Hand-over after the visit: solar race car kit

The customer sells science toys from its own web shop. It wants a solar-powered wooden toy race car, sold as a push-together kit for children of eight and up, 20,000 a year. It should look like an open-wheel racer. The first picture in the shop, taken from in front and a little above, must show that the sun drives it.

- **Size:** built, at most 220 mm long, 120 mm wide and 130 mm high, for the display shelf. Under 120 g.
- **Parcel:** the kit goes in a carton of 220 x 160 x 40 mm inside. Crushed corners and "it doesn't run" are their main reasons for returns. Nothing in it may need dangerous-goods papers.
- **Power:** they already stock a 3 V, 0.45 W solar panel, 65 x 60 x 2.6 mm, with two solder pads on its back. We must use it.
- **Running:** it should start by itself on smooth pavement in full sun and reach at least 1 m/s. It only has to run straight.
- **Handling:** a child will lean down on the seat back with 50 N.
- **Building:** no wet glue, and no tool beyond one small screwdriver. A child shouldn't have to adjust anything.
- **Conditions:** outdoors in the dry, 0 to 60 °C. EN 71 applies.
- **Cost:** the packed kit must leave the factory at 6 euros or less, to sell at about 25.

The maker is a laser-cutting shop for wooden kits that also buys in small mouldings. It can pay for five small moulds at most, and has nobody for painting or hand finishing. Its wood sheet varies by 0.2 mm either way between batches.

---

**What 0.45 W can move**

The panel gives 3 V at 150 mA in full sun. At about 100 g the car weighs 1 N. If rolling and bearing drag take 4% of that, the wheels must pull more than 0.04 N. This is an estimate to be tested, but it shows how little there is to waste.

A battery or capacitor would help in shade. It would also add cost, mass and, for a lithium cell, shipping papers. The panel therefore feeds the motor directly. It limits its own current, so a stalled motor needs no fuse.

The other load case is the child's 50 N on the seat back, 59 mm ahead of the rear axle on a 120 mm wheelbase. The front axle takes 50 x 59/120 = 24.6 N and the rear 25.4 N.

**A body that travels flat**

A moulded body with a mount for the panel would have to be split to fit the 40 mm carton. Its two or more moulds, with four for wheels and gears, would exceed the five allowed. Flat pieces stack, need no tools of their own and suit the maker's lasers. The body is therefore 23 pieces of 2.5 mm basswood plywood. The largest is the 146.5 x 85 mm deck.

Slots that a tab enters squarely are 0.1 mm smaller than it both ways, so that the joints grip without glue; how well is to be tested. With sheet from 2.3 to 2.7 mm, a fixed 2.4 mm slot would be 0.1 mm loose at one end of the range and 0.3 mm tight at the other. Each batch is gauged, and the slots' width follows it. Edges stay bare, as nobody is there to finish them.

**Where the panel goes**

Behind the rear wing, even a sloping panel would add 56 mm to a 193 mm car and break the length limit. Upright above the deck, with its low edge 43 mm over the deck, about level with the headrest's top, it would reach 32 + 43 + 60 = 135 mm, which is too high, and an overhead sun would miss it.

Laid level over the motor it would treat all headings alike, but from the front it would be a 2.6 mm edge. I slope it forward at 20°, its low edge over the headrest. It then shows in the picture and faces a sun 70° high when the car drives toward it. The price is poor running away from a low sun. At 43° the panel would show twice as high from straight ahead, but to start away from the sun the car would need it about 43 + 22 = 65° high, instead of 42°.

A fin along the car and a roll hoop across it are halved together and carry the panel's seat. Two foam tape pads hold the panel. A child's hand on the low edge would lever this mount off, as it is only pushed together. The edge therefore lies 0.3 mm above the headrest, which is 32 mm wide, and comes to rest on it.

**Motor and ratio**

Common 130-size toy motors can idle at as much current as this panel gives. A flat 300-size solar motor idles at 22 mA. It gives 0.5 mN m at 2,750 rpm, and 0.9 mN m at 150 mA.

Driving the axle directly, it would pull 0.9/17.5 = 0.051 N with the sun square on the panel, barely above the drag. At 4:1 and 80% efficiency it pulls 0.9 x 4 x 0.8/17.5 = 0.165 N. The speed at the rated torque is 2,750/4 rpm on a 35 mm wheel, or 1.26 m/s. A ratio of 8:1 would halve that and miss 1 m/s.

**Gears that nobody adjusts**

A motor lying on its side needs a cradle. Standing on the deck it needs a 6.1 mm hole for its 6 mm boss and two M2 screws. The shaft then points down, and a 10-tooth pinion drives a 40-tooth crown gear on the rear axle. Unlike a bevel pair, this leaves the pinion's height uncritical.

The 22.4 mm crown gear sets the deck's height. Its top is 28.7 mm above the floor and the deck's underside is at 29.5 mm. Below, it clears the floor by 6.3 mm.

Two plywood forks stand at the ends of the gear's 13 mm hub with 0.3 mm of play. Their slots and the motor's hole are cut in one piece, so the laser sets the mesh. The hub's ends lie 5.5 and 7.5 mm from the pinion's axis, so the axle fits only one way round.

**Axles, hangers and wheels**

The 2 mm axles run in 2.25 mm holes in four plywood hangers. Bought bearings would add cost for a load of about 13 N each. The hangers enter the deck from below until their shoulders stop them, so the wheel load pushes them home. With the tyre's middle 12.75 mm outside the hanger, the wire sees 13 x 12.75/0.785 = 211 MPa, which hard-drawn C45, yielding above 500 MPa, carries easily.

All four wheels are one moulding. Their blind bores stop on the axle's ends and cover them, which also keeps wire ends away from fingers.

**Strength under a leaning child**

The deck alone would sag, so the seat back comes to rest on the two body sides after 0.5 mm. At the cockpit, from 52 mm behind the front axle, the sides are 12 mm high. If they took the whole moment of 24.6 x 52 = 1,280 N mm, and only their two 0.4 mm faces counted, they would see 1,280/(2 x 0.8 x 12²/6) = 33 MPa.

Each front arm of the deck carries 12.3 N at 16.25 mm from the inner end of its windows. Some 11.3 mm of wood is left there. Counting only the core, whose grain runs along the arm and which is 1.5 mm thick in the thinnest sheet, gives 200/(11.3 x 1.5²/6) = 47 MPa. Clear basswood breaks at around 60 MPa.

The hand meets the panel's low edge first, and the headrest takes the load from there. The edge stands out up to 2.4 mm ahead of the seat back. Even there, 50 N pulls on the tape, 22 mm behind, with only 50 x 2.4/22 = 5.5 N.

**Four moulds, one wire part**

- **Wheel:** PP, parted on the middle of the tread, with 1° of draft on rim and boss.
- **Hub insert:** silver ASA. It snaps into the wheel with three hooks and replaces paint.
- **Pinion and crown gear:** acetal, for low friction.
- **Axle:** cropped wire, upset in the middle for the crown gear. Front and rear are the same piece.

A plain interference fit would ask more of small mouldings than they hold. The bores therefore clear their shafts by 0.08 mm, and three crush ribs grip. The thumb force, estimated at 30 N, is to be tested.

**Leads**

Two leads run from the panel's back, round and between the tape pads, then down past the roof to a keyed two-pole plug beside the motor. None crosses a moving joint. Reversed polarity would drive the car backward, and the builder can't swap a keyed plug. Each motor batch must therefore be checked for its sense of rotation.

**Building and service**

1. Screw the motor to the deck, then push on the pinion and the forks.
2. Fit the crown gear and hangers on the axles, push these sets up into the deck, and add wheels and inserts.
3. Add hoop, sides, seat, dashboard and nose.
4. Lay in the engine cover and lock it with the fin. Add roof, panel seat and rear wing.
5. Stick on the panel and join the plug.

Pulling the plug opens the circuit. An axle set comes out downward once its hangers are pulled.

**Check against the brief**

- **Size:** met, 193 x 108 x 98 mm over wings, hub nuts and panel, where 220 x 120 x 130 mm is allowed.
- **Mass:** estimated at 90 to 105 g, to be weighed.
- **Carton:** met. The longest piece is 146.5 mm and the deepest, the motor, 21 mm. In two stacks the plywood is at most 12 x 2.7 = 32 mm high and 85 + 87 = 172 mm wide, which leaves 48 mm of the 220 for the 35 mm wheels. There is no battery. Crushed corners stay open: padding for them isn't drawn yet, and must be before a drop test.
- **Panel and picture:** met. The stocked panel faces forward, and at 20° it shows 60 x sin 20° = 20.5 mm high from straight ahead, and more from a little above. Wheels outside the body sides and a wing at each end make the open-wheel racer.
- **Speed:** 1.26 m/s by the sum, to be tested.
- **Running straight:** not shown. The holes' 0.25 mm of play, over hangers 65.5 mm apart, lets each axle stand 0.22° askew. A trial run must show the drift; if it is too much, the holes must be tighter.
- **Starting:** 0.165 N with the sun square on the panel. With it overhead the panel gives 150 x cos 20° = 141 mA, of which the motor idles on 22 mA, and the pull is 0.165 x 119/128 = 0.15 N. Both are to be tested. Missed when the car heads away from a sun lower than about 42°, where 150 x sin(42° − 20°) = 56 mA leaves only 0.165 x 34/128 = 0.044 N. Missed too with the sun abeam and lower than about 23°, where 150 x sin 23° x cos 20° = 55 mA leaves as little. Both limits are to be tested, as the drag is a guess. Will the customer accept that under a lower sun the child has to turn the car round?
- **50 N on the seat back:** sides, front arms and axles hold by the sums above; the whole car is to be tested. The panel's mount is not meant for leaning on, so the headrest bears the panel's low edge under the hand. A hand centred more than 10 mm to one side would still lever the panel on its tape. That, and the panel itself under the hand, are to be tested. If the mount gives, the headrest must be wider than its 32 mm.
- **Building:** one screwdriver for two screws, tape instead of glue, nothing to set. Met if a child can push the wheels and gears home by thumb, which is to be tested.
- **Sheet variation:** met, by cutting slots to the batch.
- **0 to 60 °C and EN 71:** to be tested, above all the tape and the grip of dry or damp wood.
- **Moulds and finishing:** met, four moulds and no paint.
- **6 euros:** not costed. The packed kit, with its share of the moulds, has to be priced before release. One sheet thickness, laser cutting, shared wheels and axles, and no electronics serve it.

design.py (build123d, millimetres) builds the pieces and their assembly, and ends with product, the parts list, where each made piece names the folder of its shop programs. Its other words: bodies: what moves as one, the first standing still; joins: how the copies of a body hold; joints: a tree, each at 0 in the pose drawn; couples: gears, screws, belts and cables; rolls: how it runs on the floor; cables: drawn only; order: each copy with the way it comes from, and how far; show: about six seconds of the product at work; along: threaded on before the wire is fixed; yearly: how many are made in a year; spec: the ratings, loads, sizes and flows of such a product; drives: what moves each axis; tolerances: datums, sizes and fits that matter, by piece. Part 1 of 2:

FILE: design.py
"""Solar race car: a push-together plywood kit. X points forward, Y to the left, the origin lies on the floor under the rear axle."""

from math import acos, atan, cos, degrees, hypot, pi, radians, sin, tan

from build123d import *


# Plywood and its joints. Outlines are rows of (x, y) or (x, y, corner radius); upright pieces count their height from the deck's top.
PLY = 2.5  # basswood three-ply, as gauged for each batch (2.3 to 2.7): the width of the slots follows it, their length and the holes don't
FACE_VENEER = 0.4  # on a thick core, which runs along the deck's front arms and carries their bending
GRIP = 0.1  # a slot is this much under its tab, both ways
SLOT = PLY - GRIP
LEAD_IN = 0.4  # chamfer on the end of every tab
PLAY = 0.5  # between pieces that only cross or pass each other
TAB = 8
SHORT_TAB = 5.5
CORNER_R = 1

# Running gear
WHEELBASE = 120
WHEEL_D = 35
AXLE_Z = WHEEL_D / 2
AXLE_D = 2
AXLE_L = 100
AXLE_CHAMFER = 0.3
AXLE_SEAT = (2.4, 3)  # diameter and length of the upset, knurled middle that the crown gear grips and stops on
AXLE_KNURL = 6  # at each end for the wheel; fine, straight and flush with the wire
AXLE_HOLE = 2.25  # running fit in plywood
DRAFT = 1
ROOT_R = 0.4  # inside corners of the mouldings

# Wheels and gears go on with a thumb, at about 30 N: their bores clear the shaft, and only three crush ribs grip it
BORE_PLAY = 0.08
BORE_BAND = [-0.035, 0.035]
BORE_LEAD_IN = 0.3
CRUSH_RIBS = 3
CRUSH_RIB_W = 0.25
CRUSH = 0.08  # the circle inside the ribs is this much under the shaft
CRUSH_RAMP = 0.5
GEAR_CRUSH_L = 2  # in acetal
WHEEL_CRUSH_L = 4  # in PP

# Wheel, with z from its inner face outward
WHEEL_W = 14
WHEEL_INSIDE_D = 30.2
WHEEL_WALL = 1.2
WHEEL_SHOULDERS = (1.2, 3)  # inner, outer
WHEEL_Y = 38.5
WHEEL_BOSS_D = 5
WHEEL_BOSS_OUT = 4  # the boss reaches in to the hanger, which takes a side knock on the wheel
WHEEL_BORE_END = AXLE_L / 2 - WHEEL_Y  # the wheel stops on the axle's end
WHEEL_BORE_L = 7.5
WHEEL_MOUTH_D = 2.5  # leads the axle to the bore
WHEEL_WEB_R = (0.6, 1.5)  # at the boss, at the rim
WHEEL_RIB = (1, 6)  # thickness, height
LUGS = 20
LUG_DEPTH = 1.3
LUG_GAP = 2.2
TREAD_BAND = 4  # the middle of the tread, between the rows of lugs
TREAD_CREST = (3, 0.3)  # width and height of the finely ribbed strip that the wheel runs on
SIPES = 80
SIPE = (0.5, 0.2)  # width, depth
INSERT_D = 25.5
INSERT_T = 1.2
INSERT_SUNK = 1
INSERT_ROOM = 0.6  # round its rim
INSERT_RING = 2
INSERT_HUB_D = 9
SPOKES = 6
SPOKE_W = 2.2
WINDOW_R = 0.6
STUD_HOLE_D = 1
STUD_CIRCLE_D = 7
NUT = (4.2, 1.2)  # across flats, height
NUT_DOT = (0.8, 0.2)  # diameter, depth
PEG_D = 2.2  # the foot of the wheel's sprue, which centres the insert
PEG_SOCKET = (2.5, 1.6)  # under the nut, with room for the sprue's stub: diameter, depth
HOOKS = 3  # on the insert's ring; each passes a slot in the wheel's web and catches under a rib
HOOK_ANGLE = 180 / SPOKES  # in the middle of a window
HOOK_R = INSERT_D / 2 - INSERT_RING  # its inner face
HOOK_T = (1, 0.9)  # at the root, at the barb
HOOK_W = 2.6  # at the root
HOOK_TAPER = 3  # of its sides
HOOK_PLAY = 0.2
HOOK_L = WHEEL_WALL + WHEEL_RIB[1] + HOOK_PLAY
BARB = (0.65, 2.2)  # depth, length of its ramp
HOOK_TIP = 0.4  # what the ramp leaves of the hook's end, which so finds its slot from 0.6 aside
HOOK_SLOT = (1.8, 3.1)

# Axle hangers, pushed up into closed mortises until their shoulders bear the deck
HANGER_W = 13
HANGER_HEAD_H = 6.5
HANGER_SHOULDER = (2.5, 3)  # width, height
HANGER_EYE_D = 9
HANGER_GAP = 0.5  # to the wheel's boss
HANGER_Y = WHEEL_Y - WHEEL_BOSS_OUT - HANGER_GAP - PLY / 2
HANGER_WEB = 2  # of deck behind the mortise, which takes a knock on the wheel from ahead

# Deck
DECK_Z = 32  # its top
DECK_TAIL = -15
DECK_HALF_W = 37.5
DECK_NOSE = 131.5
POD_HALF_W = 42.5
EAR_REAR = -HANGER_W / 2 - HANGER_WEB
ARM_REAR = WHEELBASE + EAR_REAR
ARM_WINDOW_END = 26.5
DECK_EDGE = [(DECK_TAIL, 23.5, 2), (EAR_REAR, 28.5, 2), (EAR_REAR, DECK_HALF_W, 1), (17, DECK_HALF_W, 2), (19.5, POD_HALF_W, 2), (28.5, POD_HALF_W, 4), (43, 24, 3), (107.5, 15, 1),
             (ARM_REAR, 25, 3), (ARM_REAR, DECK_HALF_W, 1), (129, DECK_HALF_W, 3), (DECK_NOSE, 8, 2)]
ARM_WINDOWS = [[(111, 16.5), (118.5, 15.5), (119, ARM_WINDOW_END), (115, ARM_WINDOW_END)],
               [(122, 15), (126, 14.5), (125.5, ARM_WINDOW_END), (122, ARM_WINDOW_END)]]
ARM_WINDOW_R = 0.5

# Roll hoop
HOOP_X = 28
HOOP_FRONT = HOOP_X + PLY / 2
HOOP_NECK_Y = 10  # the neck rises to the panel seat and bears it on both sides of the fin
HOOP_EDGE = [(25, 0), (15.5, 42, 9), (HOOP_NECK_Y, 44.5, 1.5)]
HOOP_TAB_Y = 12
HOOP_HALVING = 39  # where the slots of hoop and fin meet

# Body sides, which close in toward the nose
TOE = 8.5
SKEW = PLY / 2 * sin(radians(TOE))  # a side's faces lie this far before and behind its middle
SIDE_X = HOOP_FRONT + PLAY + SKEW  # rear end of a side's middle plane
SIDE_Y = 21
SIDE_TABS_X = (48, 118)
SIDE_NOSE = 145  # the sides run on past the deck and bear the nose right under its wing
SIDE_TOP = 23.5
COCKPIT_SILL = 12
COCKPIT_EDGE = [(64, SIDE_TOP, 1), (68, COCKPIT_SILL, 4), (87, COCKPIT_SILL, 3), (95, SIDE_TOP, 2)]
CROSS_SLOT = PLY / cos(radians(TOE)) + PLY * tan(radians(TOE)) + PLAY  # room for a piece that crosses a side askew
CROSS_HALVING = 17  # where the slots of a side and a cross piece meet

# Seat back with headrest, seat
BACK_X = 59
BACK_EAR_Y = 23.5
BACK_SHOULDER_Y = 18.5
BACK_EDGE = [(BACK_EAR_Y, 12.5, 0.5), (BACK_EAR_Y, 22.5, 2), (BACK_SHOULDER_Y, 24, 1.5), (BACK_SHOULDER_Y, 34, 4)]
HEADREST_W = 32  # it also bears the panel's low edge under a leaning hand
HEADREST_H = 10.5
HEADREST_TOP = 43.5
SEAT_TOP = 14
SEAT_L = 16
SEAT_W = (21, 18.5)  # at the back, at the front
SEAT_HOLLOW = 0.5

# Engine cover
COVER_SLOPE = 18.5
COVER_H = 14  # its underside at the roll hoop

# Dashboard with mirrors, steering column and wheel
DASH_X = 105
MIRROR_TOP = 27.5
DASH_EDGE = [(17.5, 13.5, 0.5), (18.5, 22.5, 1), (28, 23, 1), (27, MIRROR_TOP, 2), (19.5, MIRROR_TOP, 1.5), (17, 26, 1), (13.5, 28, 3)]
STEERING_D = 16.5
STEERING_AT = (94, 27)  # middle of its face
STEERING_LEAN = 45
COLUMN_W = 8
COLUMN_FOOT = (-4, 5)  # its edge on the dashboard, below and above its tab
COLUMN_ROOT_H = 17.5  # middle of its tab in the dashboard

# Nose with front wing; its x runs down the slope from the two slots
NOSE_SLOPE = 26
NOSE_AT = (114, 20)  # between the slots, on its top
NOSE_EDGE = [(-7, 14.5, 0.5), (27, 11, 4), (29.5, 37.5, 3), (26, 43.5, 1), (42, 42.5, 3)]
NOSE_TIP = (49, 0, 20)

# Rear wing and its posts
WING_TOP = 28
WING_SPAN = 85
WING_EDGE = [(-32, 34, 8), (-35.5, WING_SPAN / 2, 1), (-17, WING_SPAN / 2, 4), (-13.5, 0, 20)]
WING_SLOT_X = -24
POST_Y = 20.5
POST_TAB_X = -7
POST_FRONT = (-0.5, -17.5)  # x at the deck, at the wing
POST_REAR = [(-31, WING_TOP - PLY), (-14.5, 3, 5), (-14, 0)]

# Solar panel; its x runs down the slope from its middle
PANEL_SLOPE = 20
PANEL_AT = (62, 43.2)  # low edge of its back, which passes 0.3 above the headrest: room for a thinner panel seat
PANEL_L = 60
PANEL_W = 65
PANEL_T = 2.6
PANEL_CORNER_R = 1
PANEL_EDGE_R = 0.8
CELLS = 6
CELL_L = 53
CELL_W = 8.5
CELL_PITCH = 9.2
CELL_T = 0.3
COLLECTOR = (1, 57)  # width, length
RIBBON = (2, 7.5)  # the wider part of the collector on each cell
SOLDER_PAD_D = 5
SOLDER_PAD_Y = 25
SOLDER_PAD_T = 0.1

# Fin, roof, panel seat and adhesive pads
FIN_LEG_X = 37  # front of the leg that passes the engine cover
FIN_SHOULDER_X = 39.5
FIN_WAIST = (37.5, 34, 10)
FIN_TAB_X = (HOOP_FRONT + FIN_LEG_X) / 2
FIN_BRACKET = [(12, 44.5, 1), (24, 32, 1)]  # under the roof
FIN_SLOPE_L = 20
ROOF_TOP = 50
ROOF_REAR = 9.5
ROOF_W = 19
ROOF_SLOT_X = 21.5
ROOF_TAB = 4
MOUNT_UP = 25  # middle of the panel seat, up the panel's slope
MOUNT_L = 28
MOUNT_W = 26
MOUNT_TAB = 12
PAD = (26, 9, 1)
PAD_Y = 7.5

# Motor of the standard size 300, with z along its shaft from its seating face
MOTOR_D = 24.4
MOTOR_L = 12.3
MOTOR_EDGE_R = (0.9, 0.3)  # at its face, at its cap
MOTOR_BOSS = (6, 1.2)  # diameter, height
MOTOR_SHAFT_D = 2
MOTOR_SHAFT_L = 8
MOTOR_SHAFT_CHAMFER = 0.2
MOTOR_BUSH = (2.04, 2)  # bore, depth
MOTOR_END_PLAY = 0.2
MOTOR_SCREW_X = 8.5
MOTOR_THREAD = (2, 0.4, 3)  # M2, pitch, and how far its data sheet lets a screw enter; the screws enter 2.2
MOTOR_FACE_HOLE_D = 1.5  # four spare holes on the circle of the threads
MOTOR_CAP_D = 22.5
MOTOR_SEAM = 0.3  # width and depth
MOTOR_DOME = (5, 0.8, 0.7)  # diameter, height, edge radius
MOTOR_CAP_HOLES = [(-3.5, -4), (3.5, -6), (-4.5, 6)]
MOTOR_CAP_HOLE_D = 2
MOTOR_DIMPLE = (-5, -8, 3)  # x, y, diameter
MOTOR_STAKES = 3  # notches where the can's rim is staked over the cap
MOTOR_STAKE = (0.8, 2.5, 0.8)  # depth, width, height
MOTOR_OUTLET = (2.5, 4, 2.5)  # the block that the leads leave by
MOTOR_OUTLET_H = 10.5
MOTOR_OUTLET_ANGLE = 20
MOTOR_HOLE = MOTOR_BOSS[0] + 0.1  # centres the motor by its boss
SCREW_HOLE = 2.4
SCREW = (2, 5, 4, 1.6)  # ISO 7045 M2 x 5: thread, length, head diameter and height
WASHER = (2.2, 5, 0.3)  # ISO 7089 M2: bore, outside, thickness
SCREW_CHAMFER = 0.25
SCREW_RECESS = (2, 0.5, 1)  # length, width and depth of the cross

# Pinion and crown gear under the deck, 4 to 1. The teeth run free with the crown gear 0.3 too near, and drive smoothly with it 0.45 too far
MODULE = 0.5
PRESSURE_ANGLE = 20
PINION_TEETH = 10
PINION_SHIFT = 0.4
PINION_ROOT_R = 1.8  # cut deep, for the long teeth of the crown gear
PINION_L = 6
PINION_BORE_L = 5  # blind: the pinion stops on the end of the motor's shaft
PINION_CHAMFER = 0.6  # leads the crown gear's teeth in from below
CROWN_TEETH = 40
CROWN_D = 22.4
CROWN_FACE = [(10, 2.2), (11, 2.5)]  # inner and outer end of its teeth: radius, and distance of the tip from the pinion's axis
CROWN_ROOT = 3.65  # from the pinion's axis
CROWN_THINNING = 0.4  # its teeth are as thin as if it stood this much nearer to the pinion, which gives 0.3 of backlash
CROWN_WEB = 1.3
CROWN_HUB_D = 5.6
CROWN_HUB_Y = (-5.5, 7.5)  # its ends; unequal, so that the axle goes in one way round only
CROWN_HUB_CHAMFER = 0.4
GEAR_EFFICIENCY = 0.8
RATIO = CROWN_TEETH / PINION_TEETH
PINION_R = MODULE * PINION_TEETH / 2
PINION_BASE_R = PINION_R * cos(radians(PRESSURE_ANGLE))
PINION_TIP_R = PINION_R + MODULE * (1 + PINION_SHIFT)
PINION_FILLET = 0.3 * MODULE

# Two forks under the motor, one at each end of the crown gear's hub. They take the teeth's thrust and set the mesh from the deck's motor hole
END_PLAY = 0.3  # of the hub between them, and so of the rear axle
FORK_Y = [y + side * (END_PLAY + PLY) / 2 for y, side in zip(CROWN_HUB_Y, (-1, 1))]
FORK_TAB = (10, PLY - 0.2)  # length, height: it stays short of the motor's face
FORK_W = 15
FORK_NOTCH = 2.8  # clear of the axle, which runs in the hangers only

# Two-pole plug and socket, 1.25 pitch, and the leads
SOCKET = (6.5, 5.2, 3.8)
PLUG = (5, 4, 2.6)
PLUG_OUT = 1.8  # what stands out of the socket
PLUG_KEY = (0.8, 0.3)
PLUG_AT = (4, -15.5)  # the socket's mouth; it lies on the deck beside the motor
PLUG_HEADING = -10
LEAD_D = 0.9
LEAD_PITCH = 1.25
PAD_LEAD_WAY = [((0, SOLDER_PAD_Y), (1, 0)), ((16.5, 14.5), (1, -1)), ((19.5, 6), (0, -1)), ((14, LEAD_PITCH / 2), (-1, 0)),
                ((-9.5, LEAD_PITCH / 2), (-1, 0))]  # point and heading on the panel's back: round an adhesive pad, which takes any pull, and up between the two
PANEL_LEAD_WAY = [((18, -6.5, 86.5), (0, -1, -0.6), (-1, 0, 0)), ((19, -14, 77), (0, 0, -1), (-1, 0, 0)),
                  ((13, -13.5, 62), (-0.4, 0, -1), (-0.7, 0.7, 0)), ((-2.5, -14.5, 39), (0, 0, -1), (0, 1, 0))]  # middle of the pair, heading, side of the red lead
MOTOR_LEAD_WAY = [((20, 1.5, 41.5), (0.6, -1, -0.3), (-0.9, -0.4, 0)), ((19, -11, 36.5), (-0.3, -1, -0.4), (-1, 0, 0))]


def outline(corners):
    """A face through (x, y) or (x, y, radius) corners."""
    if sum(a[0] * b[1] - b[0] * a[1] for a, b in zip(corners, corners[1:] + corners[:1])) < 0:
        corners = corners[::-1]
    with BuildSketch() as face:
        Polygon(*[corner[:2] for corner in corners], align=None)
        for x, y, radius in (corner for corner in corners if len(corner) == 3):
            fillet(face.vertices().sort_by_distance((x, y, 0))[0], radius)
    return face.sketch


def left_and_right(half):
    """The whole outline of a level piece from its left half."""
    return half + [(x, -y, *r) for x, y, *r in half[::-1] if y]


def both_sides(half):
    """The whole outline of a cross piece from one half."""
    return half + [(-x, y, *r) for x, y, *r in half[::-1] if x]


def tab(length, height=PLY):
    """A tab that hangs from the x axis."""
    half = [(length / 2, LEAD_IN), (length / 2, LEAD_IN - height), (length / 2 - LEAD_IN, -height)]
    return outline(both_sides(half))


def leg(width):
    """What a hanger and a fork have under the deck: shoulders, and flanks that run tangent into an eye round the axle."""
    drop, edge, eye, knee = DECK_Z - AXLE_Z, width / 2, HANGER_EYE_D / 2, -PLY - HANGER_SHOULDER[1]
    lean = acos(eye / hypot(edge, drop + knee)) - atan((drop + knee) / edge)
    x, h = eye * cos(lean), -drop - eye * sin(lean)
    with BuildSketch() as face:
        with BuildLine():
            Polyline((x, h), (edge, knee), (edge, -PLY), (-edge, -PLY), (-edge, knee), (-x, h))
            ThreePointArc((-x, h), (0, -drop - eye), (x, h))
        make_face()
    return face.sketch


def crush_ribs(shaft_d, length):
    """The ribs of a bore that opens toward -z; they hang from z = 0 and end in ramps."""
    crest, foot = (shaft_d - CRUSH) / 2, shaft_d / 2 + BORE_PLAY
    with BuildPart() as ribs:
        with BuildSketch(Plane.XZ):
            add(outline([(crest, 0), (crest, CRUSH_RAMP - length), (foot, -length), (foot, 0)]))
        revolve(axis=Axis.Z)
        with BuildSketch(), PolarLocations(shaft_d / 2, CRUSH_RIBS):
            Rectangle(shaft_d / 2, CRUSH_RIB_W)
        extrude(amount=-length, mode=Mode.INTERSECT)
    return ribs.part


def along_side(x):
    """How far along a body side the place x lies."""
    return (x - SIDE_X) / cos(radians(TOE))


def side_y(x):
    return SIDE_Y - (x - SIDE_X) * tan(radians(TOE))


def cover_h(x):
    """Height of the engine cover's underside."""
    return COVER_H + (x - HOOP_FRONT) * tan(radians(COVER_SLOPE))


def nose_h(x):
    """Height of the nose's underside."""
    return NOSE_AT[1] - PLY / cos(radians(NOSE_SLOPE)) - (x - NOSE_AT[0]) * tan(radians(NOSE_SLOPE))


def under_panel(up, below):
    """x and height of a place up the panel's slope and below its back."""
    a = radians(PANEL_SLOPE)
    return PANEL_AT[0] - up * cos(a) - below * sin(a), PANEL_AT[1] + up * sin(a) - below * cos(a)


def cross_piece_foot(x, ear):
    """Half the foot of a piece that stands on the deck at x and straddles the body sides, up to its ear."""
    inner, outer = side_y(x) - CROSS_SLOT / 2, side_y(x) + CROSS_SLOT / 2
    return [(inner, 0), (inner, CROSS_HALVING + PLAY), (outer, CROSS_HALVING + PLAY), (outer, ear)]


NOSE_TAB_X = NOSE_AT[0] - PLY * sin(radians(NOSE_SLOPE))
COVER_REAR = HOOP_FRONT + PLY * sin(radians(COVER_SLOPE)) + PLAY / 2  # of its underside
HOOK_NECK_R = HOOK_R - HOOK_L * tan(radians(DRAFT / 2))  # a hook's inner face at its barb
FIN_PEAK = under_panel(MOUNT_UP + FIN_SLOPE_L / 2, PAD[2] + PLY)


def make_deck():
    with BuildPart() as deck:
        with BuildSketch():
            add(outline(left_and_right(DECK_EDGE)))
            for window in ARM_WINDOWS:
                for side in (1, -1):
                    add(outline([(x, side * y, ARM_WINDOW_R) for x, y in window]), mode=Mode.SUBTRACT)
            with Locations((WHEELBASE / 2, 0)), GridLocations(WHEELBASE, 2 * HANGER_Y, 2, 2):
                Rectangle(HANGER_W - GRIP, SLOT, mode=Mode.SUBTRACT)
            with Locations([(0, y) for y in FORK_Y]):
                Rectangle(FORK_TAB[0] - GRIP, SLOT, mode=Mode.SUBTRACT)
            for side in (1, -1):
                with Locations([(x, side * side_y(x)) for x in SIDE_TABS_X]):
                    Rectangle(TAB - GRIP, SLOT, rotation=-side * TOE, mode=Mode.SUBTRACT)
            with Locations((POST_TAB_X, POST_Y), (POST_TAB_X, -POST_Y)):
                Rectangle(TAB - GRIP, SLOT, mode=Mode.SUBTRACT)
            with Locations((HOOP_X, HOOP_TAB_Y), (HOOP_X, -HOOP_TAB_Y), (BACK_X, 0), (DASH_X, 0)):
                Rectangle(SLOT, TAB - GRIP, mode=Mode.SUBTRACT)
            with Locations((FIN_TAB_X, 0)):
                Rectangle(SHORT_TAB - GRIP, SLOT, mode=Mode.SUBTRACT)
            Circle(MOTOR_HOLE / 2, mode=Mode.SUBTRACT)
            with GridLocations(2 * MOTOR_SCREW_X, 0, 2, 1):
                Circle(SCREW_HOLE / 2, mode=Mode.SUBTRACT)
        extrude(amount=PLY)
    return deck.part


def make_axle_hanger():
    edge = HANGER_W / 2
    with BuildPart() as hanger:
        with BuildSketch():
            with BuildLine():
                ThreePointArc((edge, 0), (0, HANGER_HEAD_H), (-edge, 0))
                Polyline((-edge, 0), (-edge, -PLY), (edge, -PLY), (edge, 0))
            make_face()
            add(leg(HANGER_W + 2 * HANGER_SHOULDER[0]))
            with Locations((0, AXLE_Z - DECK_Z)):
                Circle(AXLE_HOLE / 2, mode=Mode.SUBTRACT)
        extrude(amount=PLY)
    return hanger.part


def make_gear_fork():
    half, tip = FORK_NOTCH / 2, -HANGER_EYE_D / 2
    with BuildPart() as fork:
        with BuildSketch():
            add(leg(FORK_W))
            with Locations((0, -PLY)):
                add(tab(*FORK_TAB), rotation=180)
            with Locations((0, AXLE_Z - DECK_Z)):
                Circle(half, mode=Mode.SUBTRACT)
                add(outline(both_sides([(half, 0), (half, tip + half + LEAD_IN), (half + 2 * LEAD_IN, tip)])), mode=Mode.SUBTRACT)
        extrude(amount=PLY)
    return fork.part


def make_body_side():
    back, dash, end = along_side(BACK_X), along_side(DASH_X), along_side(SIDE_NOSE - SKEW)
    nose_start = DASH_X + CROSS_SLOT / 2 * cos(radians(TOE))
    back_start = BACK_X - CROSS_SLOT / 2 * cos(radians(TOE))
    nose_slope = degrees(atan(tan(radians(NOSE_SLOPE)) * cos(radians(TOE))))
    profile = [(0, 0), (end, 0), (end, nose_h(SIDE_NOSE)), (dash + CROSS_SLOT / 2, nose_h(nose_start + SKEW)),
               (dash + CROSS_SLOT / 2, CROSS_HALVING), (dash - CROSS_SLOT / 2, CROSS_HALVING), (dash - CROSS_SLOT / 2, SIDE_TOP),
               *[(along_side(x), h, r) for x, h, r in COCKPIT_EDGE[::-1]],
               (back + CROSS_SLOT / 2, SIDE_TOP), (back + CROSS_SLOT / 2, CROSS_HALVING), (back - CROSS_SLOT / 2, CROSS_HALVING),
               (back - CROSS_SLOT / 2, cover_h(back_start - SKEW)), (0, cover_h(SIDE_X - SKEW))]
    with BuildPart() as side:
        with BuildSketch():
            add(outline(profile))
            with Locations([(along_side(x), 0) for x in SIDE_TABS_X]):
                add(tab(TAB))
            with Locations(Location((along_side(NOSE_TAB_X), nose_h(NOSE_TAB_X + SKEW)), 180 - nose_slope)):
                add(tab(SHORT_TAB))
        extrude(amount=PLY)
    return side.part


def make_roll_hoop():
    x, h = under_panel(0, PAD[2] + PLY)
    top = h + (x - HOOP_FRONT) * tan(radians(PANEL_SLOPE))
    with BuildPart() as hoop:
        with BuildSketch():
            add(outline(both_sides([*HOOP_EDGE, (HOOP_NECK_Y, top, CORNER_R)])))
            with GridLocations(2 * HOOP_TAB_Y, 0, 2, 1):
                add(tab(TAB))
            with Locations((0, HOOP_HALVING - PLAY)):
                Rectangle(SLOT, top, align=(Align.CENTER, Align.MIN), mode=Mode.SUBTRACT)
        extrude(amount=PLY)
    return hoop.part


def make_seat_back():
    with BuildPart() as back:
        with BuildSketch():
            add(outline(both_sides(cross_piece_foot(BACK_X, BACK_EDGE[0][1]) + BACK_EDGE)))
            with Locations((0, HEADREST_TOP - HEADREST_H / 2)):
                SlotOverall(HEADREST_W, HEADREST_H)
            add(tab(TAB))
            with Locations((0, SEAT_TOP - PLY / 2)):
                Rectangle(TAB - GRIP, SLOT, mode=Mode.SUBTRACT)
        extrude(amount=PLY)
    return back.part


def make_seat():
    rear, front = SEAT_W[0] / 2, SEAT_W[1] / 2
    with BuildPart() as seat:
        with BuildSketch() as face:
            with BuildLine():
                Polyline((SEAT_L, front), (0, rear), (0, -rear), (SEAT_L, -front))
                ThreePointArc((SEAT_L, -front), (SEAT_L - SEAT_HOLLOW, 0), (SEAT_L, front))
            make_face()
            fillet(face.vertices().group_by(Axis.X)[-1], CORNER_R)
            add(tab(TAB), rotation=-90)
        extrude(amount=PLY)
    return seat.part


def make_dashboard():
    with BuildPart() as dashboard:
        with BuildSketch():
            add(outline(both_sides(cross_piece_foot(DASH_X, DASH_EDGE[0][1]) + DASH_EDGE)))
            add(tab(TAB))
            with Locations((0, COLUMN_ROOT_H)):
                Rectangle(SLOT, SHORT_TAB - GRIP, mode=Mode.SUBTRACT)
        extrude(amount=PLY)
    return dashboard.part


def make_steering_column():
    lean = radians(STEERING_LEAN)
    x, h = STEERING_AT[0] + PLY * sin(lean) - (DASH_X - PLY / 2), STEERING_AT[1] - PLY * cos(lean) - COLUMN_ROOT_H
    dx, dh = COLUMN_W / 2 * cos(lean), COLUMN_W / 2 * sin(lean)
    with BuildPart() as column:
        with BuildSketch():
            add(outline([(0, COLUMN_FOOT[0]), (0, COLUMN_FOOT[1]), (x + dx, h + dh), (x - dx, h - dh), (-PLY, COLUMN_FOOT[0], 2 * CORNER_R)]))
            add(tab(SHORT_TAB), rotation=90)
            with Locations(Location((x, h), 180 + STEERING_LEAN)):
                add(tab(SHORT_TAB))
        extrude(amount=PLY)
    return column.part


def make_steering_wheel():
    with BuildPart() as wheel:
        with BuildSketch():
            Circle(STEERING_D / 2)
            Rectangle(SHORT_TAB - GRIP, SLOT, mode=Mode.SUBTRACT)
        extrude(amount=PLY)
    return wheel.part


def make_nose():
    lean = sin(radians(TOE)) * sin(radians(NOSE_SLOPE))  # the tabs pass the nose a little out of square
    turn = degrees(atan(tan(radians(TOE)) * cos(radians(NOSE_SLOPE))))
    with BuildPart() as nose:
        with BuildSketch():
            add(outline(left_and_right(NOSE_EDGE + [NOSE_TIP])))
            for side in (1, -1):
                with Locations((0, side * (side_y(NOSE_TAB_X) - PLY / 2 * lean))):
                    Rectangle(SHORT_TAB - GRIP, SLOT + PLY * lean, rotation=-side * turn, mode=Mode.SUBTRACT)
        extrude(amount=PLY)
    return nose.part


def make_engine_cover():
    slope = radians(COVER_SLOPE)
    front = BACK_X - PLY / 2 - PLAY / 2
    length = (front - COVER_REAR) / cos(slope)
    notch = (FIN_LEG_X - COVER_REAR) / cos(slope) + PLY * tan(slope) + PLAY / 2
    with BuildPart() as cover:
        with BuildSketch():
            add(outline(left_and_right([(0, side_y(COVER_REAR) + PLY / 2), (length, side_y(front) + PLY / 2)])))
            Rectangle(2 * notch, SLOT, mode=Mode.SUBTRACT)
        extrude(amount=PLY)
    return cover.part


def make_fin():
    over_cover = PLY / cos(radians(COVER_SLOPE))
    slot_rear, slot_front = HOOP_X - SLOT / 2, HOOP_X + SLOT / 2
    profile = [(slot_front, 0), (FIN_LEG_X, 0), (FIN_LEG_X, cover_h(FIN_LEG_X) + over_cover), (FIN_SHOULDER_X, cover_h(FIN_SHOULDER_X) + over_cover), FIN_WAIST,
               under_panel(MOUNT_UP - FIN_SLOPE_L / 2, PAD[2] + PLY), FIN_PEAK, (FIN_PEAK[0], ROOF_TOP - PLY), (FIN_BRACKET[0][0], ROOF_TOP - PLY), *FIN_BRACKET,
               (slot_rear, FIN_BRACKET[1][1], LEAD_IN), (slot_rear, HOOP_HALVING), (slot_front, HOOP_HALVING)]
    with BuildPart() as fin:
        with BuildSketch():
            add(outline(profile))
            with Locations((FIN_TAB_X, 0)):
                add(tab(SHORT_TAB))
            with Locations(Location((ROOF_SLOT_X, ROOF_TOP - PLY), 180)):
                add(tab(ROOF_TAB))
            with Locations(Location(under_panel(MOUNT_UP, PAD[2] + PLY), 180 - PANEL_SLOPE)):
                add(tab(MOUNT_TAB))
        extrude(amount=PLY)
    return fin.part


def make_roof():
    length = HOOP_X - PLY / 2 - PLAY - ROOF_REAR
    with BuildPart() as roof:
        with BuildSketch():
            RectangleRounded(length, ROOF_W, CORNER_R / 2, align=(Align.MIN, Align.CENTER))
            with Locations((ROOF_SLOT_X - ROOF_REAR, 0)):
                Rectangle(ROOF_TAB - GRIP, SLOT, mode=Mode.SUBTRACT)
        extrude(amount=PLY)
    return roof.part


def make_panel_seat():
    with BuildPart() as seat:
        with BuildSketch():
            RectangleRounded(MOUNT_L, MOUNT_W, CORNER_R)
            Rectangle(MOUNT_TAB - GRIP, SLOT, mode=Mode.SUBTRACT)
        extrude(amount=PLY)
    return seat.part


def make_wing_post():
    with BuildPart() as post:
        with BuildSketch():
            add(outline([(POST_FRONT[0], 0), (POST_FRONT[1], WING_TOP - PLY), *POST_REAR]))
            with Locations((POST_TAB_X, 0)):
                add(tab(TAB))
            with Locations(Location((WING_SLOT_X, WING_TOP - PLY), 180)):
                add(tab(SHORT_TAB))
        extrude(amount=PLY)
    return post.part


def make_rear_wing():
    with BuildPart() as wing:
        with BuildSketch():
            add(outline(left_and_right(WING_EDGE)))
            with Locations((WING_SLOT_X, POST_Y), (WING_SLOT_X, -POST_Y)):
                Rectangle(SHORT_TAB - GRIP, SLOT, mode=Mode.SUBTRACT)
        extrude(amount=PLY)
    return wing.part


def make_adhesive_pad():
    with BuildPart() as pad:
        with BuildSketch():
            RectangleRounded(*PAD[:2], CORNER_R)
        extrude(amount=PAD[2])
    return pad.part


def make_wheel():
    draft, r, inside, boss = tan(radians(DRAFT)), WHEEL_D / 2, WHEEL_INSIDE_D / 2, WHEEL_BOSS_D / 2
    floor, recess, middle = WHEEL_W - INSERT_SUNK, INSERT_D / 2 + INSERT_ROOM, WHEEL_W / 2
    web, bore, mouth, throat = floor - WHEEL_WALL, (AXLE_D + BORE_PLAY) / 2, WHEEL_MOUTH_D / 2, WHEEL_BORE_END - WHEEL_BORE_L
    crest, rise = TREAD_CREST[0] / 2, TREAD_CREST[1]
    entry = mouth + (throat + WHEEL_BOSS_OUT) * draft
    side = r - rise - (middle - crest - rise) * draft
    section = [(0, WHEEL_BORE_END), (bore, WHEEL_BORE_END), (bore, throat), (mouth, throat - 2 * BORE_LEAD_IN), (entry, BORE_LEAD_IN - WHEEL_BOSS_OUT), (entry + BORE_LEAD_IN, -WHEEL_BOSS_OUT),
               (boss, -WHEEL_BOSS_OUT), (boss + (web + WHEEL_BOSS_OUT) * draft, web, WHEEL_WEB_R[0]), (inside - web * draft, web, WHEEL_WEB_R[1]), (inside, 0),
               (side, 0, WHEEL_SHOULDERS[0]), (r - rise, middle - crest - rise), (r - crest * draft, middle - crest), (r, middle), (r - crest * draft, middle + crest),
               (r - rise, middle + crest + rise), (side, WHEEL_W, WHEEL_SHOULDERS[1]), (recess + INSERT_SUNK * draft, WHEEL_W), (recess, floor, ROOT_R),
               (PEG_D / 2 + INSERT_SUNK * draft, floor), (PEG_D / 2, WHEEL_W), (0, WHEEL_W)]
    with BuildPart() as gap:  # between two lugs, open toward the wheel's side
        with BuildSketch(Plane.XY.offset(TREAD_BAND / 2)):
            Rectangle(2 * LUG_DEPTH, LUG_GAP)
        extrude(amount=WHEEL_W / 2, taper=-DRAFT)
        fillet(gap.edges().group_by(Axis.Z)[0] + gap.edges().group_by(Axis.Z)[1], ROOT_R)
    with BuildPart() as sipe:  # a V across the crest, which deepens from the parting
        for z in (-TREAD_BAND / 2, 0, TREAD_BAND / 2):
            with BuildSketch(Plane.XY.offset(z)), Locations((-abs(z) * 2 * draft, 0)):
                add(outline([(-SIPE[1], 0), (SIPE[1], -SIPE[0]), (SIPE[1], SIPE[0])]))
        loft(ruled=True)
    with BuildPart() as wheel:
        with BuildSketch(Plane.XZ):
            add(outline(section))
        revolve(axis=Axis.Z)
        for turned, first in ((0, 0), (180, 180 / LUGS)):  # two staggered rows of lugs
            with Locations((0, 0, WHEEL_W / 2)), PolarLocations(r, LUGS, first):
                add(gap.part, rotation=(turned, 0, 0), mode=Mode.SUBTRACT)
        with Locations((0, 0, middle)), PolarLocations(r, SIPES, 180 / SIPES):
            add(sipe.part, mode=Mode.SUBTRACT)
        with Locations((0, 0, WHEEL_BORE_END)):
            add(crush_ribs(AXLE_D, WHEEL_CRUSH_L))
        with BuildSketch(Plane.XY.offset(web)):  # ribs from the boss to the slots of the hooks
            with PolarLocations(HOOK_R - HOOK_PLAY, HOOKS, HOOK_ANGLE):
                Rectangle(HOOK_R - HOOK_PLAY - boss + WHEEL_WALL / 2, WHEEL_RIB[0], align=(Align.MAX, Align.CENTER))
        extrude(amount=-WHEEL_RIB[1], taper=DRAFT / 2)
        with BuildSketch(Plane.XY.offset(web)):
            with PolarLocations(HOOK_R - HOOK_PLAY, HOOKS, HOOK_ANGLE):
                Rectangle(*HOOK_SLOT, align=(Align.MIN, Align.CENTER))
        extrude(amount=WHEEL_WALL, mode=Mode.SUBTRACT)
    return wheel.part


def hook_sector(section):
    """A section turned about the insert's axis, as wide as a hook."""
    with BuildPart() as sector:
        with BuildSketch(Plane.XZ):
            add(outline(section))
        revolve(axis=Axis.Z)
        with BuildSketch(Plane.YZ):
            add(outline(both_sides([(HOOK_W / 2 + z * tan(radians(HOOK_TAPER)), z) for z in (INSERT_T, -HOOK_L - 2 * BARB[1])])))
        extrude(amount=INSERT_D, mode=Mode.INTERSECT)
    return sector.part


def make_hub_insert():
    rim, barb, back, end = INSERT_D / 2, HOOK_R - BARB[0], HOOK_NECK_R + HOOK_T[1], -HOOK_L - BARB[1]
    hook = hook_sector([(HOOK_R, 0), (HOOK_R, INSERT_T), (rim, INSERT_T), (rim, 0), (HOOK_R + HOOK_T[0], 0, ROOT_R), (back, end), (back - HOOK_TIP, end),
                        (barb, -HOOK_L - BORE_LEAD_IN), (barb, -HOOK_L), (HOOK_NECK_R, -HOOK_L)])
    with BuildSketch() as windows:
        Circle(INSERT_D / 2 - INSERT_RING)
        Circle(INSERT_HUB_D / 2, mode=Mode.SUBTRACT)
        with PolarLocations(INSERT_D / 4, SPOKES):
            Rectangle(INSERT_D / 2, SPOKE_W, mode=Mode.SUBTRACT)
        fillet(windows.vertices(), WINDOW_R)
    with BuildPart() as insert:
        Cylinder(INSERT_D / 2, INSERT_T, align=(Align.CENTER, Align.CENTER, Align.MIN))
        extrude(windows.sketch, INSERT_T, dir=(0, 0, 1), mode=Mode.SUBTRACT)
        with PolarLocations(STUD_CIRCLE_D / 2, SPOKES):
            Hole(STUD_HOLE_D / 2)
        with BuildSketch(Plane.XY.offset(INSERT_T)):
            RegularPolygon(NUT[0] / 2, 6, major_radius=False, rotation=HOOK_ANGLE)
        extrude(amount=NUT[1])
        with Locations((0, 0, INSERT_T + NUT[1])):
            Hole(NUT_DOT[0] / 2, NUT_DOT[1])
        with Locations(Rot(180, 0, 0)):
            CounterSinkHole(PEG_SOCKET[0] / 2, PEG_SOCKET[0] / 2 + BORE_LEAD_IN, PEG_SOCKET[1], counter_sink_angle=90)
        with PolarLocations(0, HOOKS, HOOK_ANGLE):
            add(hook)
    return insert.part


def axle_half():
    """Radius and place along the axle, from its middle to one end."""
    r, seat, end = AXLE_D / 2, AXLE_SEAT[0] / 2, AXLE_L / 2
    return [(seat, AXLE_SEAT[1] / 2), (r, AXLE_SEAT[1] / 2 + seat - r), (r, end - AXLE_CHAMFER), (r - AXLE_CHAMFER, end), (0, end)]


def make_axle():
    with BuildPart() as axle:
        with BuildSketch(Plane.XZ):
            add(outline(left_and_right(axle_half())))
        revolve(axis=Axis.Z)
    return axle.part


def pinion_half_angle(r):
    """Half the angle that a pinion tooth takes at radius r, in radians."""
    involute = lambda a: tan(a) - a
    pressure = radians(PRESSURE_ANGLE)
    return (pi / 2 + 2 * PINION_SHIFT * tan(pressure)) / PINION_TEETH + involute(pressure) - involute(acos(min(PINION_BASE_R / r, 1)))


def flank(r, side):
    return r * cos(pinion_half_angle(r)), side * r * sin(pinion_half_angle(r))


def make_pinion():
    radii = [PINION_BASE_R + (PINION_TIP_R - PINION_BASE_R) * (k / 4) ** 1.5 for k in range(5)]
    foot = PINION_ROOT_R - PINION_FILLET
    bore, rim = (MOTOR_SHAFT_D + BORE_PLAY) / 2, PINION_TIP_R + PINION_CHAMFER
    blank = [(0, PINION_BORE_L), (bore, PINION_BORE_L), (bore, BORE_LEAD_IN), (bore + BORE_LEAD_IN, 0), (rim, 0),
             (rim, PINION_L - 2 * PINION_CHAMFER), (PINION_TIP_R - PINION_CHAMFER, PINION_L), (0, PINION_L)]
    with BuildSketch() as tooth:
        with BuildLine():
            for side in (1, -1):
                Line(flank(foot, side), flank(PINION_BASE_R, side))
                Spline([flank(r, side) for r in radii])
            ThreePointArc(flank(PINION_TIP_R, 1), (PINION_TIP_R, 0), flank(PINION_TIP_R, -1))
            Line(flank(foot, 1), flank(foot, -1))
        make_face()
    with BuildPart() as pinion:
        with BuildSketch() as face:
            Circle(PINION_ROOT_R)
            with PolarLocations(0, PINION_TEETH):
                add(tooth.sketch)
            fillet(face.vertices().filter_by(lambda v: hypot(v.X, v.Y) < PINION_ROOT_R + PINION_FILLET), PINION_FILLET)
        extrude(amount=PINION_L)
        with BuildSketch(Plane.XZ):
            add(outline(blank))
        revolve(axis=Axis.Z, mode=Mode.INTERSECT)
        with Locations((0, 0, PINION_BORE_L)):
            add(crush_ribs(MOTOR_SHAFT_D, GEAR_CRUSH_L))
    return pinion.part


def crown_tooth(r, tip):
    """The section of a crown tooth at radius r: the rack tooth that meshes with the pinion there."""
    rolling = r / RATIO
    slope = tan(acos(PINION_BASE_R / rolling))
    half = rolling * (pi / PINION_TEETH - pinion_half_angle(rolling))
    return both_sides([(half + (depth - CROWN_THINNING - rolling) * slope, depth) for depth in (tip, CROWN_ROOT)])


def make_crown_gear():
    """Its z counts from the pinion's axis."""
    (near, far), hub, edge, back = CROWN_HUB_Y, CROWN_HUB_D / 2, CROWN_HUB_CHAMFER, CROWN_ROOT + CROWN_WEB
    bore, seat, (stop_r, stop) = (AXLE_D + BORE_PLAY) / 2, (AXLE_SEAT[0] + BORE_PLAY) / 2, axle_half()[0]
    near_r, far_r = (hub - length * tan(radians(DRAFT)) for length in (CROWN_ROOT - near, far - back))
    section = [(bore, far), (bore, stop + stop_r - bore), (seat, stop + stop_r - seat), (seat, near + BORE_LEAD_IN), (seat + BORE_LEAD_IN, near),
               (near_r - edge, near), (near_r, near + edge), (hub, CROWN_ROOT, ROOT_R), (CROWN_D / 2, CROWN_ROOT),
               (CROWN_D / 2, back), (hub, back, ROOT_R), (far_r, far - edge), (far_r - edge, far)]
    with BuildPart() as tooth:
        for r, tip in CROWN_FACE:
            with BuildSketch(Plane.YZ.offset(r)):
                add(outline(crown_tooth(r, tip)))
        loft(ruled=True)
    with BuildPart() as crown:
        with BuildSketch(Plane.XZ):
            add(outline(section))
        revolve(axis=Axis.Z)
        with PolarLocations(0, CROWN_TEETH, 180 / CROWN_TEETH):
            add(tooth.part)
        with Locations((0, 0, stop + CRUSH)):
            add(crush_ribs(AXLE_SEAT[0], GEAR_CRUSH_L))
    return crown.part


def make_motor():
    below = Align.CENTER, Align.CENTER, Align.MAX
    with BuildPart() as motor:
        Cylinder(MOTOR_D / 2, MOTOR_L, align=below)
        fillet(motor.edges().group_by(Axis.Z)[-1], MOTOR_EDGE_R[0])
        fillet(motor.edges().group_by(Axis.Z)[0], MOTOR_EDGE_R[1])
        Cylinder(MOTOR_BOSS[0] / 2, MOTOR_BOSS[1], align=(Align.CENTER, Align.CENTER, Align.MIN))
        Cylinder(MOTOR_BUSH[0] / 2, 2 * MOTOR_BUSH[1] + MOTOR_END_PLAY, mode=Mode.SUBTRACT)
        with GridLocations(2 * MOTOR_SCREW_X, 0, 2, 1):
            Cylinder(MOTOR_THREAD[0] / 2, MOTOR_THREAD[2], align=below, mode=Mode.SUBTRACT)
        with PolarLocations(MOTOR_SCREW_X, 6):
            Cylinder(MOTOR_FACE_HOLE_D / 2, MOTOR_FACE_HOLE_D, align=below, mode=Mode.SUBTRACT)
        with Locations((0, 0, -MOTOR_L)), PolarLocations(MOTOR_D / 2, MOTOR_STAKES, 180 / MOTOR_STAKES - MOTOR_OUTLET_ANGLE):
            Box(*MOTOR_STAKE, align=(Align.MAX, Align.CENTER, Align.MIN), mode=Mode.SUBTRACT)
        with BuildSketch(Plane.XY.offset(-MOTOR_L)):  # seam of the end cap, and its dimple
            Circle(MOTOR_CAP_D / 2 + MOTOR_SEAM)
            Circle(MOTOR_CAP_D / 2, mode=Mode.SUBTRACT)
            with Locations(MOTOR_DIMPLE[:2]):
                Circle(MOTOR_DIMPLE[2] / 2)
        extrude(amount=MOTOR_SEAM, mode=Mode.SUBTRACT)
        with Locations([(x, y, -MOTOR_L) for x, y in MOTOR_CAP_HOLES]):
            Cylinder(MOTOR_CAP_HOLE_D / 2, 2 * MOTOR_CAP_HOLE_D, mode=Mode.SUBTRACT)
        with Locations((0, 0, -MOTOR_L)):  # dome over the rear bush
            Cylinder(MOTOR_DOME[0] / 2, MOTOR_DOME[1], align=below)
        fillet(motor.edges().group_by(Axis.Z)[0], MOTOR_DOME[2])
        with Locations((0, 0, -MOTOR_OUTLET_H)), PolarLocations(MOTOR_D / 2, 1, -MOTOR_OUTLET_ANGLE):
            Box(*MOTOR_OUTLET)
    return motor.part


def make_motor_shaft():
    with BuildPart() as shaft:
        with Locations((0, 0, -MOTOR_BUSH[1])):
            Cylinder(MOTOR_SHAFT_D / 2, MOTOR_SHAFT_L + MOTOR_BUSH[1], align=(Align.CENTER, Align.CENTER, Align.MIN))
        chamfer(shaft.edges().group_by(Axis.Z)[-1], MOTOR_SHAFT_CHAMFER)
    return shaft.part


def make_motor_screw():
    d, length, head_d, head_h = SCREW
    with BuildPart() as screw:
        Cylinder(head_d / 2, head_h, align=(Align.CENTER, Align.CENTER, Align.MIN))
        fillet(screw.edges().group_by(Axis.Z)[-1], head_h / 2)
        Cylinder(d / 2, length, align=(Align.CENTER, Align.CENTER, Align.MAX))
        chamfer(screw.edges().group_by(Axis.Z)[0], SCREW_CHAMFER)
        with BuildSketch(Plane.XY.offset(head_h)):  # cross recess
            Rectangle(*SCREW_RECESS[:2])
            Rectangle(*SCREW_RECESS[:2], rotation=90)
        extrude(amount=-SCREW_RECESS[2], mode=Mode.SUBTRACT)
    return screw.part


def make_motor_washer():
    bore, outside, thickness = WASHER
    with BuildPart() as washer:
        with BuildSketch():
            Circle(outside / 2)
            Circle(bore / 2, mode=Mode.SUBTRACT)
        extrude(amount=thickness)
    return washer.part


def collector():
    with BuildSketch() as line:
        Rectangle(*COLLECTOR)
        with GridLocations(0, CELL_PITCH, 1, CELLS):
            Rectangle(*RIBBON)
    return line.sketch


def make_panel_board():
    with BuildPart() as board:
        with BuildSketch():
            RectangleRounded(PANEL_L, PANEL_W, PANEL_CORNER_R)
        extrude(amount=PANEL_T)
        fillet(board.edges().group_by(Axis.Z)[-1], PANEL_EDGE_R)  # the resin's edge
        with BuildSketch(Plane.XY.offset(PANEL_T)):
            with GridLocations(0, CELL_PITCH, 1, CELLS):
                Rectangle(CELL_L, CELL_W)
            add(collector())
        extrude(amount=-CELL_T, mode=Mode.SUBTRACT)
        with GridLocations(0, 2 * SOLDER_PAD_Y, 1, 2):
            Cylinder(SOLDER_PAD_D / 2, 2 * SOLDER_PAD_T, mode=Mode.SUBTRACT)
    return board.part


def make_panel_cells():
    with BuildPart() as cells:
        with BuildSketch(Plane.XY.offset(PANEL_T)):
            with GridLocations(0, CELL_PITCH, 1, CELLS):
                Rectangle(CELL_L, CELL_W)
            add(collector(), mode=Mode.SUBTRACT)
        extrude(amount=-CELL_T)
    return cells.part


def make_panel_conductors():
    with BuildPart() as conductors:
        with BuildSketch(Plane.XY.offset(PANEL_T)):
            add(collector())
        extrude(amount=-CELL_T)
        with GridLocations(0, 2 * SOLDER_PAD_Y, 1, 2):
            Cylinder(SOLDER_PAD_D / 2, SOLDER_PAD_T, align=(Align.CENTER, Align.CENTER, Align.MIN))
    return conductors.part


def make_plug():
    with BuildPart() as plug:
        with Locations((-PLUG_OUT, 0, 0)):
            Box(*PLUG, align=(Align.MIN, Align.CENTER, Align.CENTER))
        with Locations((0, 0, PLUG[2] / 2)):
            Box(PLUG[0] - PLUG_OUT, *PLUG_KEY, align=(Align.MIN, Align.CENTER, Align.MIN))
    return plug.part


def make_socket():
    with BuildPart() as socket:
        Box(*SOCKET, align=(Align.MIN, Align.CENTER, Align.CENTER))
        fillet(socket.edges().filter_by(Axis.X), ROOT_R)
        add(make_plug(), mode=Mode.SUBTRACT)
    return socket.part


def level(x, top):
    """Place of a level piece whose top is so high above the deck."""
    return Pos(x, 0, DECK_Z + top - PLY)


def lengthwise(x, y, h=0, toe=0):
    """Place of an upright piece that runs along the car."""
    return Pos(x, y, DECK_Z + h) * Rot(0, 0, toe) * Pos(0, PLY / 2, 0) * Rot(90, 0, 0)


def across(x):
    """Place of an upright piece that stands across the car."""
    return Plane((x - PLY / 2, 0, DECK_Z), x_dir=(0, 1, 0), z_dir=(1, 0, 0)).location


def sloping(x, h, fall):
    """Place of a piece that falls toward the front."""
    return Pos(x, 0, DECK_Z + h) * Rot(0, fall, 0)


def on_axle(x, side, y):
    """Place of a round piece on an axle, with its z pointing to that side."""
    return Plane((x, side * y, AXLE_Z), x_dir=(0, 0, 1), z_dir=(0, side, 0)).location

WHEEL_PLACES = [(x, side) for x in (0, WHEELBASE) for side in (1, -1)]
MOTOR_PLACE = Pos(0, 0, DECK_Z) * Rot(180, 0, 0)
PANEL_PLACE = sloping(*under_panel(PANEL_L / 2, 0), PANEL_SLOPE)
PLUG_PLACE = Pos(*PLUG_AT, DECK_Z + SOCKET[2] / 2) * Rot(0, 0, PLUG_HEADING)

if __name__ == "__main__":
    hanger, fork, body_side, post, pad = make_axle_hanger(), make_gear_fork(), make_body_side(), make_wing_post(), make_adhesive_pad()
    wheel, insert, axle = make_wheel(), make_hub_insert(), make_axle()
    washer, screw = make_motor_washer(), make_motor_screw()
    assembly = Compound(children=[
        level(0, 0) * make_deck(),  # Deck-1
        *[lengthwise(x, side * HANGER_Y) * hanger for x, side in WHEEL_PLACES],  # Axle hanger
        *[lengthwise(0, y) * fork for y in FORK_Y],  # Gear fork
        *[lengthwise(SIDE_X, side * SIDE_Y, toe=-side * TOE) * body_side for side in (1, -1)],  # Body side
        across(HOOP_X) * make_roll_hoop(),  # Roll hoop-1
        across(BACK_X) * make_seat_back(),  # Seat back-1
        level(BACK_X + PLY / 2, SEAT_TOP) * make_seat(),  # Seat-1
        across(DASH_X) * make_dashboard(),  # Dashboard-1
        lengthwise(DASH_X - PLY / 2, 0, COLUMN_ROOT_H) * make_steering_column(),  # Steering column-1
        sloping(*STEERING_AT, -STEERING_LEAN) * Pos(0, 0, -PLY) * make_steering_wheel(),  # Steering wheel-1
        sloping(*NOSE_AT, NOSE_SLOPE) * Pos(0, 0, -PLY) * make_nose(),  # Nose-1
        sloping(COVER_REAR, cover_h(COVER_REAR), -COVER_SLOPE) * make_engine_cover(),  # Engine cover-1
        lengthwise(0, 0) * make_fin(),  # Fin-1
        level(ROOF_REAR, ROOF_TOP) * make_roof(),  # Roof-1
        sloping(*under_panel(MOUNT_UP, PAD[2] + PLY), PANEL_SLOPE) * make_panel_seat(),  # Panel seat-1
        *[lengthwise(0, side * POST_Y) * post for side in (1, -1)],  # Wing post
        level(0, WING_TOP) * make_rear_wing(),  # Rear wing-1
        *[sloping(*under_panel(MOUNT_UP, PAD[2]), PANEL_SLOPE) * Pos(0, side * PAD_Y, 0) * pad for side in (1, -1)],  # Adhesive pad
        PANEL_PLACE * make_panel_board(),  # Panel board-1
        PANEL_PLACE * make_panel_cells(),  # Panel cells-1
        PANEL_PLACE * make_panel_conductors(),  # Panel conductors-1
        MOTOR_PLACE * make_motor(),  # Motor-1
        MOTOR_PLACE * make_motor_shaft(),  # Motor shaft-1
        *[MOTOR_PLACE * Pos(side * MOTOR_SCREW_X, 0, PLY) * washer for side in (1, -1)],  # Motor washer
        *[MOTOR_PLACE * Pos(side * MOTOR_SCREW_X, 0, PLY + WASHER[2]) * screw for side in (1, -1)],  # Motor screw
        MOTOR_PLACE * Pos(0, 0, MOTOR_SHAFT_L - PINION_BORE_L) * Rot(0, 0, 90) * make_pinion(),  # Pinion-1
        on_axle(0, 1, 0) * make_crown_gear(),  # Crown gear-1
        *[on_axle(x, 1, 0) * axle for x in (0, WHEELBASE)],  # Axle
        *[on_axle(x, side, WHEEL_Y) * wheel for x, side in WHEEL_PLACES],  # Wheel
        *[on_axle(x, side, WHEEL_Y + WHEEL_W - INSERT_SUNK) * insert for x, side in WHEEL_PLACES],  # Hub insert
        PLUG_PLACE * make_plug(),  # Plug-1
        PLUG_PLACE * make_socket(),  # Socket-1
    ])


def spot(place, x, y, z):
    """A point of a placed piece, in the car's frame."""
    return list((place * Pos(x, y, z)).position)


def way(place, x, y, z):
    """A direction of a placed piece, in the car's frame."""
    return list((place * Pos(x, y, z)).position - place.position)


def lead(side, start, pair, end):
    """One lead of a pair: the red one on side 1, the black one on side -1."""
    points = [*start, *[(list(Vector(at) + Vector(red) * side * LEAD_PITCH / 2), list(heading)) for at, heading, red in pair], end]
    return {"d": LEAD_D, "finish": "red plastic" if side > 0 else "black plastic", "through": [["chassis", *point] for point in points]}


def panel_lead(side):
    """From a solder pad along the panel's back, down beside the roof and the motor to the plug."""
    start = [(spot(PANEL_PLACE, x, side * y, -PAD[2] / 2), way(PANEL_PLACE, dx, side * dy, 0)) for (x, y), (dx, dy) in PAD_LEAD_WAY]
    return lead(side, start, PANEL_LEAD_WAY, (spot(PLUG_PLACE, -PLUG_OUT, side * LEAD_PITCH / 2, 0), way(PLUG_PLACE, 1, 0, 0)))


def motor_lead(side):
    """From the motor's cap in a loop to the socket."""
    outlet = Pos(0, 0, DECK_Z + MOTOR_OUTLET_H) * Rot(0, 0, MOTOR_OUTLET_ANGLE)
    start = [(spot(outlet, (MOTOR_D + MOTOR_OUTLET[0]) / 2, -side * LEAD_PITCH / 2, 0), way(outlet, 1, 0, 0))]
    return lead(side, start, MOTOR_LEAD_WAY, (spot(PLUG_PLACE, SOCKET[0], side * LEAD_PITCH / 2, 0), way(PLUG_PLACE, -1, 0, 0)))


def plywood(name):
    return {"folder": name.lower().replace(" ", "_"), "material": "plywood", "finish": "plywood"}


def copies(name, *numbers):
    return [f"{name}-{n}" for n in numbers]


UP, DOWN, LEFT, RIGHT, AHEAD, BEHIND = [0, 0, 1], [0, 0, -1], [0, 1, 0], [0, -1, 0], [1, 0, 0], [-1, 0, 0]
OFF_PANEL = way(PANEL_PLACE, 0, 0, 1)
MOTOR_UNIT = "brushed DC solar motor RF-300 with varistor and leads, 3 V, 3500 rpm, anticlockwise seen on the shaft end with red on plus"  # which drives the car forward
PANEL_UNIT = "solar panel 3 V 0.45 W, 65 x 60 x 2.6, epoxy"
CONNECTOR_UNIT = "wire-to-wire connector, 2 poles, 1.25 mm pitch, 1 A"
MOTOR_RATED, MOTOR_PEAK, MOTOR_RPM = 0.0005, 0.0009, 2750  # N m at best efficiency, N m at the panel's 150 mA, speed at the rated torque
MOTOR_STALL = 0.0024  # N m at a full 3 V
HAND = 50  # N, a child leaning on the car

product = {
    "name": "Solar powered wooden toy race car",
    "yearly": 20000,
    "pieces": {
        **{name: plywood(name) for name in ("Deck", "Axle hanger", "Gear fork", "Body side", "Roll hoop", "Seat back", "Seat", "Dashboard", "Steering column", "Steering wheel",
                                            "Nose", "Engine cover", "Fin", "Roof", "Panel seat", "Wing post", "Rear wing")},
        "Adhesive pad": {"folder": "adhesive_pad", "material": "foam", "finish": "white foam"},
        "Wheel": {"folder": "wheel", "material": "PP", "finish": "black plastic"},
        "Hub insert": {"folder": "hub_insert", "material": "ASA", "finish": "#d4d6d9 plastic"},
        "Pinion": {"folder": "pinion", "material": "acetal (POM)", "finish": "white plastic"},
        "Crown gear": {"folder": "crown_gear", "material": "acetal (POM)", "finish": "white plastic"},
        "Axle": {"folder": "axle", "material": "steel C45", "finish": "nickel"},  # hard-drawn wire
        "Motor": {"bought": MOTOR_UNIT, "material": "steel", "finish": "zinc steel", "grams": 21.6,
                  "threads": [{"male": False, "d": MOTOR_THREAD[0], "pitch": MOTOR_THREAD[1], "from": [x, 0, 0], "to": [x, 0, -MOTOR_THREAD[2]]} for x in (MOTOR_SCREW_X, -MOTOR_SCREW_X)]},
        "Motor shaft": {"bought": MOTOR_UNIT, "material": "steel", "finish": "steel", "grams": 0.24},
        "Motor washer": {"bought": "ISO7089 M2"},
        "Motor screw": {"bought": "ISO7045 M2x5"},  # ordered with a nylon locking patch, which isn't drawn
        "Panel board": {"bought": PANEL_UNIT, "material": "fibreglass and epoxy", "finish": "black plastic", "grams": 12},
        "Panel cells": {"bought": PANEL_UNIT, "material": "silicon", "finish": "#232a5c plastic", "grams": 1.7},
        "Panel conductors": {"bought": PANEL_UNIT, "material": "tinned copper", "finish": "tinned", "grams": 0.2},
        "Plug": {"bought": CONNECTOR_UNIT, "material": "PA6", "finish": "white plastic", "grams": 0.1},
        "Socket": {"bought": CONNECTOR_UNIT, "material": "PA6", "finish": "white plastic", "grams": 0.15},
    },
    "bodies": {
        "chassis": ["Deck-1"],
        "rear wheels": ["Axle-1", "Crown gear-1", *copies("Wheel", 1, 2), *copies("Hub insert", 1, 2)],
        "front wheels": ["Axle-2", *copies("Wheel", 3, 4), *copies("Hub insert", 3, 4)],
        "rotor": ["Motor shaft-1", "Pinion-1"],
    },
    "joins": [
        *[[copy, "Deck-1", "press"] for copy in (*copies("Axle hanger", 1, 2, 3, 4), *copies("Gear fork", 1, 2), *copies("Body side", 1, 2), *copies("Wing post", 1, 2),
                                                 "Roll hoop-1", "Seat back-1", "Dashboard-1", "Fin-1")],
        ["Seat-1", "Seat back-1", "press"],
        ["Steering column-1", "Dashboard-1", "press"],
        ["Steering wheel-1", "Steering column-1", "press"],
        *[["Nose-1", copy, "press"] for copy in copies("Body side", 1, 2)],
        *[["Rear wing-1", copy, "press"] for copy in copies("Wing post", 1, 2)],
        *[[copy, "Fin-1", "press"] for copy in ("Roll hoop-1", "Roof-1", "Panel seat-1")],
        # The engine cover is shut in between the sides, the hoop, the seat back and the fin's shoulder; its open notch also pinches the fin
        *[[pad, other, "glue"] for pad in copies("Adhesive pad", 1, 2) for other in ("Panel seat-1", "Panel board-1")],
        ["Panel cells-1", "Panel board-1", "glue"],  # the panel's maker pots them in its resin
        ["Socket-1", "Deck-1", "rests"],  # its leads keep it from sliding off
        ["Pinion-1", "Motor shaft-1", "press"],
        ["Crown gear-1", "Axle-1", "press"],
        *[[f"Wheel-{n}", f"Axle-{(n + 1) // 2}", "press"] for n in (1, 2, 3, 4)],
        *[[f"Hub insert-{n}", f"Wheel-{n}", "snap"] for n in (1, 2, 3, 4)],
    ],
    "joints": [
        {"name": "rear axle", "type": "hinge", "on": "chassis", "moves": "rear wheels", "at": [0, 0, AXLE_Z], "axis": LEFT},
        {"name": "front axle", "type": "hinge", "on": "chassis", "moves": "front wheels", "at": [WHEELBASE, 0, AXLE_Z], "axis": LEFT},
        {"name": "motor", "type": "hinge", "on": "chassis", "moves": "rotor", "at": [0, 0, DECK_Z], "axis": DOWN},
    ],
    "couples": [{"follows": "motor", "drive": "rear axle", "ratio": RATIO, "between": ["Pinion-1", "Crown gear-1"]}],
    "drives": [{"joint": "rear axle", "by": ["Motor-1", "Motor shaft-1"], "rated": MOTOR_RATED * RATIO * GEAR_EFFICIENCY, "peak": MOTOR_PEAK * RATIO * GEAR_EFFICIENCY,
                "speed": MOTOR_RPM * 6 / RATIO, "brake": False}],
